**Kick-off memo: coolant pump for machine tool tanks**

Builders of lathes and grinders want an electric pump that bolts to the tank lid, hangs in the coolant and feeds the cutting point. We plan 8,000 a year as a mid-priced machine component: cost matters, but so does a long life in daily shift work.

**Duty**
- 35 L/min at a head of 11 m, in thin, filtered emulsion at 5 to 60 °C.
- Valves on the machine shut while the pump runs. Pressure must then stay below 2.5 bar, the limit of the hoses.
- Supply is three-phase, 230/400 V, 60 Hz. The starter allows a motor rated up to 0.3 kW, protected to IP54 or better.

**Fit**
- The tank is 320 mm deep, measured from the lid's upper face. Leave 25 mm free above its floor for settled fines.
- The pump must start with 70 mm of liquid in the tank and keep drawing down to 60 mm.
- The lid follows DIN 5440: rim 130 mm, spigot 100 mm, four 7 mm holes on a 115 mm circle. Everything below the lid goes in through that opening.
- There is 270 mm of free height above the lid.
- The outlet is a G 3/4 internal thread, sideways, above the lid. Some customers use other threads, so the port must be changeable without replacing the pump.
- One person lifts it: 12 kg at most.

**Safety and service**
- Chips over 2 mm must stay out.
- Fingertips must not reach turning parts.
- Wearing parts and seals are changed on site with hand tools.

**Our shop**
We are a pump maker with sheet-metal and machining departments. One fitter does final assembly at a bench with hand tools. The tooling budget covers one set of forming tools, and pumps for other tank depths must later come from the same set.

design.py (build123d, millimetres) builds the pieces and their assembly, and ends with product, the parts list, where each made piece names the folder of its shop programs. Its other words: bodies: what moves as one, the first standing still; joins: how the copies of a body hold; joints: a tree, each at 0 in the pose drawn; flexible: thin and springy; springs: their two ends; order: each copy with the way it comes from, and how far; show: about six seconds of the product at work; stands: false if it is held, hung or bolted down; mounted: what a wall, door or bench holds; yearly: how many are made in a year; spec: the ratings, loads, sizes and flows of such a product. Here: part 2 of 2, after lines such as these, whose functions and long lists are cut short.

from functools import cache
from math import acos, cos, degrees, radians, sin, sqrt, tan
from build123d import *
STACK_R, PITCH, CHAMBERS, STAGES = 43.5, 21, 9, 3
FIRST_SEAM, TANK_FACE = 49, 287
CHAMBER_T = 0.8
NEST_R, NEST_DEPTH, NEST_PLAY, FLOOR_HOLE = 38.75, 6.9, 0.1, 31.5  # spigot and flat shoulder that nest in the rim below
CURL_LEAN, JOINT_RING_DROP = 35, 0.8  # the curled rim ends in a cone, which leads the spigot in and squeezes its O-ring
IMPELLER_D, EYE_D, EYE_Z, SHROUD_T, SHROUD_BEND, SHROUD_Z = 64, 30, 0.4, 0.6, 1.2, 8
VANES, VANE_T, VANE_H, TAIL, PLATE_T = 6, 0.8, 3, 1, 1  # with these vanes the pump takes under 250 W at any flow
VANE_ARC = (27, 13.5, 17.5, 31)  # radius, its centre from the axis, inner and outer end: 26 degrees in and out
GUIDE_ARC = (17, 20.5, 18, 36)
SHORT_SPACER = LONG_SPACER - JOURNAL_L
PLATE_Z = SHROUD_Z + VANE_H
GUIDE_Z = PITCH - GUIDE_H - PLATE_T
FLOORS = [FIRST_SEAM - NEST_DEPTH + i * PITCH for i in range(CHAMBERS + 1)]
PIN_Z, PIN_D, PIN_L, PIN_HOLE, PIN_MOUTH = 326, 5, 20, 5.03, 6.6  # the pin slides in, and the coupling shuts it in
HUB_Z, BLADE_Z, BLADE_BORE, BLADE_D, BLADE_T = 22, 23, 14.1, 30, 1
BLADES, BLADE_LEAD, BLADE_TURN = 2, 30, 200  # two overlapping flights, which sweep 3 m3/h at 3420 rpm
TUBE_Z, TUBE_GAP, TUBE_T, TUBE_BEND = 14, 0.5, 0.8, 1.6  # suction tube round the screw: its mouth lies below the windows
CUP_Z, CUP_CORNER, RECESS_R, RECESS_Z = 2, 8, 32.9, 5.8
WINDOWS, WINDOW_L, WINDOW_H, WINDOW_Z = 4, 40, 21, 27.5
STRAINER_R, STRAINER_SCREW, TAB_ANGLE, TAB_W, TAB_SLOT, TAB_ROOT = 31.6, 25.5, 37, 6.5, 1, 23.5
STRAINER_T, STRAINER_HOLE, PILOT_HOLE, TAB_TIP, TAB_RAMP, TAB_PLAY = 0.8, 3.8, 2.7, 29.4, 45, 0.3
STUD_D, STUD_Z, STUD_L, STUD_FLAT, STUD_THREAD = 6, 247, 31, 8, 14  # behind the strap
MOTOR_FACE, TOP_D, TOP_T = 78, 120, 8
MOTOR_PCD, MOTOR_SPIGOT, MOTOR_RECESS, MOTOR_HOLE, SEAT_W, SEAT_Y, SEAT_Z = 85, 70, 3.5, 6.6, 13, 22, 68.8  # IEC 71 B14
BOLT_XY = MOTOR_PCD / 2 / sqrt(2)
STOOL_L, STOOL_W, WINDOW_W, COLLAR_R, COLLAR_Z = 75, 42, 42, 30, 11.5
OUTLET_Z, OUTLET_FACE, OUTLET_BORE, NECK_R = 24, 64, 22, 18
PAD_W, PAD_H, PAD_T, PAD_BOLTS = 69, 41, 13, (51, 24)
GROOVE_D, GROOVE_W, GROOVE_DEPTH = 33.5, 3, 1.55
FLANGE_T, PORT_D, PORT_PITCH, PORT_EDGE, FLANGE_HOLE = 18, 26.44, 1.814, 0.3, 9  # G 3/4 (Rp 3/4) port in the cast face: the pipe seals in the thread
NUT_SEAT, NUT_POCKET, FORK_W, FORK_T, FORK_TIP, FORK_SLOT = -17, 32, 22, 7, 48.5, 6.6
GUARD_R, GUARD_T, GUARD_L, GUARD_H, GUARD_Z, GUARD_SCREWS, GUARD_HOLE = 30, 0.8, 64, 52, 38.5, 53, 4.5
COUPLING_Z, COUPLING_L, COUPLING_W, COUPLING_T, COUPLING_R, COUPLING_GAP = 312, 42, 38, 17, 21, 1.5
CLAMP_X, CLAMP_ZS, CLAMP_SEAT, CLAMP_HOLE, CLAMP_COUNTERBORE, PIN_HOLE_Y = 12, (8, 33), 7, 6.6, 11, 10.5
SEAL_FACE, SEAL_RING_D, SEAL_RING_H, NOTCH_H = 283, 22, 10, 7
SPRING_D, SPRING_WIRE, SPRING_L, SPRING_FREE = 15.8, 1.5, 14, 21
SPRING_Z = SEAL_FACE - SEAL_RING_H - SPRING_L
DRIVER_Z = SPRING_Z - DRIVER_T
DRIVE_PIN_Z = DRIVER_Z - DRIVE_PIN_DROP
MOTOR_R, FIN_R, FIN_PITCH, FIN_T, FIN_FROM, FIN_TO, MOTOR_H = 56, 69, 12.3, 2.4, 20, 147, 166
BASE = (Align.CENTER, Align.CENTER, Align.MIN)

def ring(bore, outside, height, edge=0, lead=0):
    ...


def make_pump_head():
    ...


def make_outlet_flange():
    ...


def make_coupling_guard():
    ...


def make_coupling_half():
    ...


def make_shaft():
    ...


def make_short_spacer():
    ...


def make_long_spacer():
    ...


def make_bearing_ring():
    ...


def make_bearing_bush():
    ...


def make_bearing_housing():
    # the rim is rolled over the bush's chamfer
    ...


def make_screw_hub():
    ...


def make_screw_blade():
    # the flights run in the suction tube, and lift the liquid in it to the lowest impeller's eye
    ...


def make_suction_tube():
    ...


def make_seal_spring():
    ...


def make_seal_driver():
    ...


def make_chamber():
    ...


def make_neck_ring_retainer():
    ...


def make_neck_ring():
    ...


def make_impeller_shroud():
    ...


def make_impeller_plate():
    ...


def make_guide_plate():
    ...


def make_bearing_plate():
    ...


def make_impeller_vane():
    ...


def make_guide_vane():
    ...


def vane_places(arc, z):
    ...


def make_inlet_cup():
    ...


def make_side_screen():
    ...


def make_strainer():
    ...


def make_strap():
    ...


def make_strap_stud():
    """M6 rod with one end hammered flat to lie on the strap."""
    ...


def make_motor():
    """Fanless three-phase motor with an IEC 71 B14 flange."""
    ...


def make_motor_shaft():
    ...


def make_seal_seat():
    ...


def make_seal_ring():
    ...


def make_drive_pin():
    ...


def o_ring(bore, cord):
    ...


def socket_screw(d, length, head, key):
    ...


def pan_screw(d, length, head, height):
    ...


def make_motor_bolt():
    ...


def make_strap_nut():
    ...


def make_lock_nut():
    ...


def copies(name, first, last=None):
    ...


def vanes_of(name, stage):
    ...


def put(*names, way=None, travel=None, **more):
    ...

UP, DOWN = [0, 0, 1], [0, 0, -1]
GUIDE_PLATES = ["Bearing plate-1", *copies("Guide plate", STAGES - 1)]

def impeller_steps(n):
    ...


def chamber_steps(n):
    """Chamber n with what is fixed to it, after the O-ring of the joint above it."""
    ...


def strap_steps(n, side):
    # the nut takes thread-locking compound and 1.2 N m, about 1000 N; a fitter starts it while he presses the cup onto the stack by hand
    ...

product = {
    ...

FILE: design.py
    "bodies": {
        "frame": ["Pump head-1"],
        "rotor": ["Motor shaft-1", "Shaft-1", "Shaft pin-1", *copies("Coupling half", 2), *copies("Coupling screw", 4),
                  "Seal ring-1", "Shaft O-ring-1", "Seal spring-1", "Seal driver-1", "Drive pin-1",
                  *copies("Impeller plate", STAGES), *copies("Impeller shroud", STAGES), *copies("Impeller vane", STAGES * VANES),
                  *copies("Short spacer", 2), "Long spacer-1", "Bearing ring-1", "Screw hub-1", *copies("Screw blade", BLADES), "Lock washer-1", "Lock nut-1"],
    },
    "joins": [
        # vanes are laser-welded through their plates, in fixtures that space them and centre eye, stem hole and spigot
        *[[vane, f"{plate}-{n}", "weld"] for n in range(1, STAGES + 1) for vane in vanes_of("Impeller vane", n) for plate in ("Impeller plate", "Impeller shroud")],
        *[[vane, plate, "weld"] for n in range(1, STAGES + 1) for vane in vanes_of("Guide vane", n) for plate in (GUIDE_PLATES[n - 1], f"Chamber-{n + 1}")],
        # TIG welds; the housing is bored afterwards, true to its chamber's spigot
        ["Bearing housing-1", "Bearing plate-1", "weld"], *[[blade, "Screw hub-1", "weld"] for blade in copies("Screw blade", BLADES)],
        # laser-welded to the floor all round, airtight
        ["Suction tube-1", "Chamber-1", "weld"],
        # spot welds
        *[[screen, "Inlet cup-1", "weld"] for screen in copies("Side screen", WINDOWS)],
        *[[f"Strap stud-{n}", f"Strap-{n}", "weld"] for n in (1, 2)],
        # each retainer is pressed onto the floor, where its stage's pressure keeps it
        *[[f"Neck ring retainer-{n}", f"Chamber-{n}", "press"] for n in range(1, STAGES + 1)],
        # the ceramic bush is bedded in hot-cured epoxy, and shut in by the housing's rim
        ["Bearing bush-1", "Bearing housing-1", "glue"], ["Bearing housing-1", "Bearing bush-1", "stake"],
        ["Drive pin-1", "Shaft-1", "press"],
        # the coupling screws take thread-locking compound and 5 N m
        *[[half, shaft, "clamp"] for half in copies("Coupling half", 2) for shaft in ("Shaft-1", "Motor shaft-1")],
    ],
    "joints": [{"name": "spin", "type": "hinge", "on": "frame", "moves": "rotor", "at": [0, 0, TANK_FACE + MOTOR_FACE], "axis": DOWN}],
    "springs": [{"copy": "Seal spring-1", "from": ["rotor", [0, 0, SPRING_Z]], "to": ["rotor", [0, 0, SPRING_Z + SPRING_L]]}],
    # the wet end is built upside down, and the shaft is lifted against the seal spring to take the coupling
    "order": [
        put("Pump head-1"),
        {"group": "seat", "steps": [put("Seal seat-1"), put("Seat O-ring-1", way=UP, travel=10)]}, put("@seat", way=DOWN, travel=70),
        {"group": "seal ring", "steps": [put("Seal ring-1"), put("Shaft O-ring-1", way=UP, travel=10)]},
        {"group": "shaft", "steps": [put("Shaft-1"), put("Drive pin-1", way=[0, -1, 0], travel=30), put("Seal driver-1", way=UP, travel=90),
                                     put("Seal spring-1", way=UP, travel=90), put("@seal ring", way=UP, travel=70)]},
        put("@shaft", way=DOWN, travel=110),
        *[step for n in range(CHAMBERS, STAGES, -1) for step in chamber_steps(n)],
        put("Short spacer-2", way=DOWN, travel=110), *impeller_steps(3), put("Long spacer-1", way=DOWN, travel=100), *chamber_steps(3),
        *impeller_steps(2), put("Short spacer-1", way=DOWN, travel=80), put("Bearing ring-1", way=DOWN, travel=70), *chamber_steps(2),
        *impeller_steps(1), *chamber_steps(1),
        {"group": "priming screw", "steps": [put("Screw hub-1"), put(*copies("Screw blade", BLADES), way=DOWN, travel=25)]}, put("@priming screw", way=DOWN, travel=50),
        put("Lock washer-1", way=DOWN, travel=20), put("Lock nut-1", way=DOWN, travel=20),
        {"group": "inlet", "steps": [put("Inlet cup-1"), put(*copies("Side screen", WINDOWS), way=UP, travel=50)]}, put("@inlet", way=DOWN, travel=50),
        *strap_steps(1, -1), *strap_steps(2, 1),
        put("Strainer-1", way=DOWN, travel=15, turn={"at": [0, 0, 0], "axis": UP, "angle": 25}), put("Strainer screw-1", way=DOWN, travel=15),
        put("Motor-1", "Motor shaft-1", way=UP, travel=40), put(*copies("Motor bolt", 4), way=DOWN, travel=24),
        put("Shaft pin-1", way=[0, -1, 0], travel=80),
        put("Coupling half-1", way=[0, 1, 0], travel=80), put("Coupling half-2", way=[0, -1, 0], travel=80),
        put(*copies("Coupling screw", 2), way=[0, 1, 0], travel=80), put(*copies("Coupling screw", 3, 4), way=[0, -1, 0], travel=80),
        put("Coupling guard-1", way=[0, -1, 0], travel=60), put(*copies("Guard screw", 2), way=[0, -1, 0], travel=60),
        put("Coupling guard-2", way=[0, 1, 0], travel=60), put(*copies("Guard screw", 3, 4), way=[0, 1, 0], travel=60),
        put("Outlet O-ring-1", way=[1, 0, 0], travel=20), put("Outlet flange-1", way=[1, 0, 0], travel=20),
        put(*copies("Flange screw", 4), way=[1, 0, 0], travel=40),
    ],
    "show": [{"move": {"spin": 360}, "seconds": 2}, {"move": {"spin": 2160}, "seconds": 4, "steady": True}],
    # it hangs by its flange from the tank lid
    "stands": False, "mounted": ["Pump head-1"],
    "spec": {
        # three-phase, linked in delta; the overload relay belongs to the machine tool's starter
        "volts": 230, "watts": 250, "ip": 55, "grams": 10000, "size": [None, None, TANK_FACE + MOTOR_FACE + MOTOR_H],
        "mates": [["Outlet flange-1", "G3/4 port"], ["Pump head-1", "PCD 115"]],
        # an empty chamber has the 1.8 bar on its wall only, as its floor is open; a working chamber's floor carries one stage
        "loads": [{"joint": "spin", "newton_metres": 0.7}, {"in": "Pump head-1", "bar": 1.8}, {"in": "Chamber-5", "bar": 1.8}, {"in": "Chamber-1", "bar": 0.6}],
        # the liquid is a coolant emulsion, and 1.8 bar is reached only against a shut outlet
        "flows": [{"of": "water", "bar": 1.8, "in": [15, 0, 12], "out": [OUTLET_FACE + FLANGE_T - 3, 0, TANK_FACE + OUTLET_Z]}],
    },
}

if __name__ == "__main__":
    head, top = Pos(0, 0, TANK_FACE), Pos(0, 0, TANK_FACE + MOTOR_FACE)
    outlet = head * Location(Plane.YZ.offset(OUTLET_FACE)) * Pos(0, OUTLET_Z)
    sides = [Rot(0, 0, 0), Rot(0, 0, 180)]
    guards = [head * side * Location(Plane.XZ) * Pos(0, GUARD_Z) for side in sides]
    studs = [side * Pos(0, STACK_R - STUD_D / 2) for side in sides[::-1]]
    stages = [Pos(0, 0, z) for z in FLOORS[:STAGES]]
    on_plate, on_guide = Pos(0, 0, PLATE_Z + PLATE_T), Pos(0, 0, GUIDE_Z + PLATE_T)
    chamber, plate, shroud, guide_plate = make_chamber(), make_impeller_plate(), make_impeller_shroud(), make_guide_plate()
    vane, guide_vane, neck_ring, retainer = make_impeller_vane(), make_guide_vane(), make_neck_ring(), make_neck_ring_retainer()
    blade = make_screw_blade()
    half, guard, screen, strap, stud, spacer = make_coupling_half(), make_coupling_guard(), make_side_screen(), make_strap(), make_strap_stud(), make_short_spacer()
    joint_ring, bolt, nut, washer = o_ring(77, 2), make_motor_bolt(), make_strap_nut(), ring(6.4, 12, 1.6)
    m8, m6, m4 = socket_screw(8, 30, 13, 6), socket_screw(6, 20, 10, 5), pan_screw(4, 8, 8, 3.1)
    assembly = Compound(children=[
        head * make_pump_head(),  # Pump head-1
        outlet * make_outlet_flange(),  # Outlet flange-1
        outlet * Pos(0, 0, -GROOVE_DEPTH / 2) * o_ring(29, 2),  # Outlet O-ring-1
        *[outlet * Pos(0, 0, FLANGE_T) * place * m8 for place in GridLocations(*PAD_BOLTS, 2, 2)],  # Flange screw
        top * make_motor(),  # Motor-1
        top * make_motor_shaft(),  # Motor shaft-1
        *[head * Pos(x, y, SEAT_Z) * Rot(180, 0, 0) * bolt for x in (-BOLT_XY, BOLT_XY) for y in (-BOLT_XY, BOLT_XY)],  # Motor bolt
        *[place * guard for place in guards],  # Coupling guard
        *[place * Pos(x * GUARD_SCREWS / 2, 0, STOOL_W / 2 + GUARD_T) * m4 for place in guards for x in (-1, 1)],  # Guard screw
        *[side * Pos(0, 0, COUPLING_Z) * half for side in sides],  # Coupling half
        *[side * Pos(CLAMP_X, CLAMP_SEAT, COUPLING_Z + z) * Rot(-90, 0, 0) * m6 for side in sides for z in CLAMP_ZS],  # Coupling screw
        Pos(0, PIN_L / 2, PIN_Z) * Rot(90, 0, 0) * Cylinder(PIN_D / 2, PIN_L, align=BASE),  # Shaft pin-1
        Location() * make_shaft(),  # Shaft-1
        Pos(0, 0, SEAL_FACE) * make_seal_seat(),  # Seal seat-1
        Pos(0, 0, SEAL_FACE + 4.1) * o_ring(19.5, 2),  # Seat O-ring-1
        Pos(0, 0, SEAL_FACE - SEAL_RING_H) * make_seal_ring(),  # Seal ring-1
        Pos(0, 0, SEAL_FACE - SEAL_RING_H + 4.4) * o_ring(11.6, 2),  # Shaft O-ring-1
        Pos(0, 0, SPRING_Z) * make_seal_spring(),  # Seal spring-1
        Pos(0, 0, DRIVER_Z) * make_seal_driver(),  # Seal driver-1
        Pos(0, 0, DRIVE_PIN_Z) * Rot(90, 0, 0) * make_drive_pin(),  # Drive pin-1
        *[Pos(0, 0, z) * chamber for z in FLOORS[:CHAMBERS]],  # Chamber
        *[Pos(0, 0, z + NEST_DEPTH - JOINT_RING_DROP) * joint_ring for z in FLOORS[1:]],  # Chamber O-ring
        *[stage * Pos(0, 0, CHAMBER_T) * neck_ring for stage in stages],  # Neck ring
        *[stage * Pos(0, 0, CHAMBER_T) * retainer for stage in stages],  # Neck ring retainer
        *[stage * shroud for stage in stages],  # Impeller shroud
        *[place * vane for place in vane_places(VANE_ARC, SHROUD_Z)],  # Impeller vane
        *[stage * Pos(0, 0, PLATE_Z) * plate for stage in stages],  # Impeller plate
        stages[0] * Pos(0, 0, GUIDE_Z) * make_bearing_plate(),  # Bearing plate-1
        *[stage * Pos(0, 0, GUIDE_Z) * guide_plate for stage in stages[1:]],  # Guide plate
        *[place * guide_vane for place in vane_places(GUIDE_ARC, GUIDE_Z + PLATE_T)],  # Guide vane
        stages[0] * Pos(0, 0, GUIDE_Z) * make_bearing_housing(),  # Bearing housing-1
        stages[0] * on_guide * make_bearing_bush(),  # Bearing bush-1
        stages[0] * on_plate * make_bearing_ring(),  # Bearing ring-1
        stages[1] * Pos(0, 0, PLATE_Z - SHORT_SPACER) * spacer,  # Short spacer-1
        stages[1] * on_plate * make_long_spacer(),  # Long spacer-1
        stages[2] * on_plate * spacer,  # Short spacer-2
        Pos(0, 0, HUB_Z) * make_screw_hub(),  # Screw hub-1
        *[Pos(0, 0, BLADE_Z) * place * blade for place in PolarLocations(0, BLADES)],  # Screw blade
        Pos(0, 0, TUBE_Z) * make_suction_tube(),  # Suction tube-1
        Pos(0, 0, HUB_Z - 1.6) * ring(8.4, 16, 1.6),  # Lock washer-1
        Pos(0, 0, HUB_Z - 1.6) * Rot(180, 0, 0) * make_lock_nut(),  # Lock nut-1
        Location() * make_inlet_cup(),  # Inlet cup-1
        *[Pos(0, 0, WINDOW_Z) * Rot(0, 0, 360 / WINDOWS * (i + 0.5)) * screen for i in range(WINDOWS)],  # Side screen
        Pos(0, 0, RECESS_Z - STRAINER_T) * make_strainer(),  # Strainer-1
        Pos(-STRAINER_SCREW, 0, RECESS_Z - STRAINER_T) * Rot(180, 0, 0) * pan_screw(3.5, 6.5, 6.6, 2.9),  # Strainer screw-1
        *[side * strap for side in sides[::-1]],  # Strap
        *[place * Pos(0, 0, STUD_Z) * stud for place in studs],  # Strap stud
        *[place * head * Pos(0, 0, NUT_SEAT) * washer for place in studs],  # Strap washer
        *[place * head * Pos(0, 0, NUT_SEAT + 1.6) * nut for place in studs],  # Strap nut
    ])
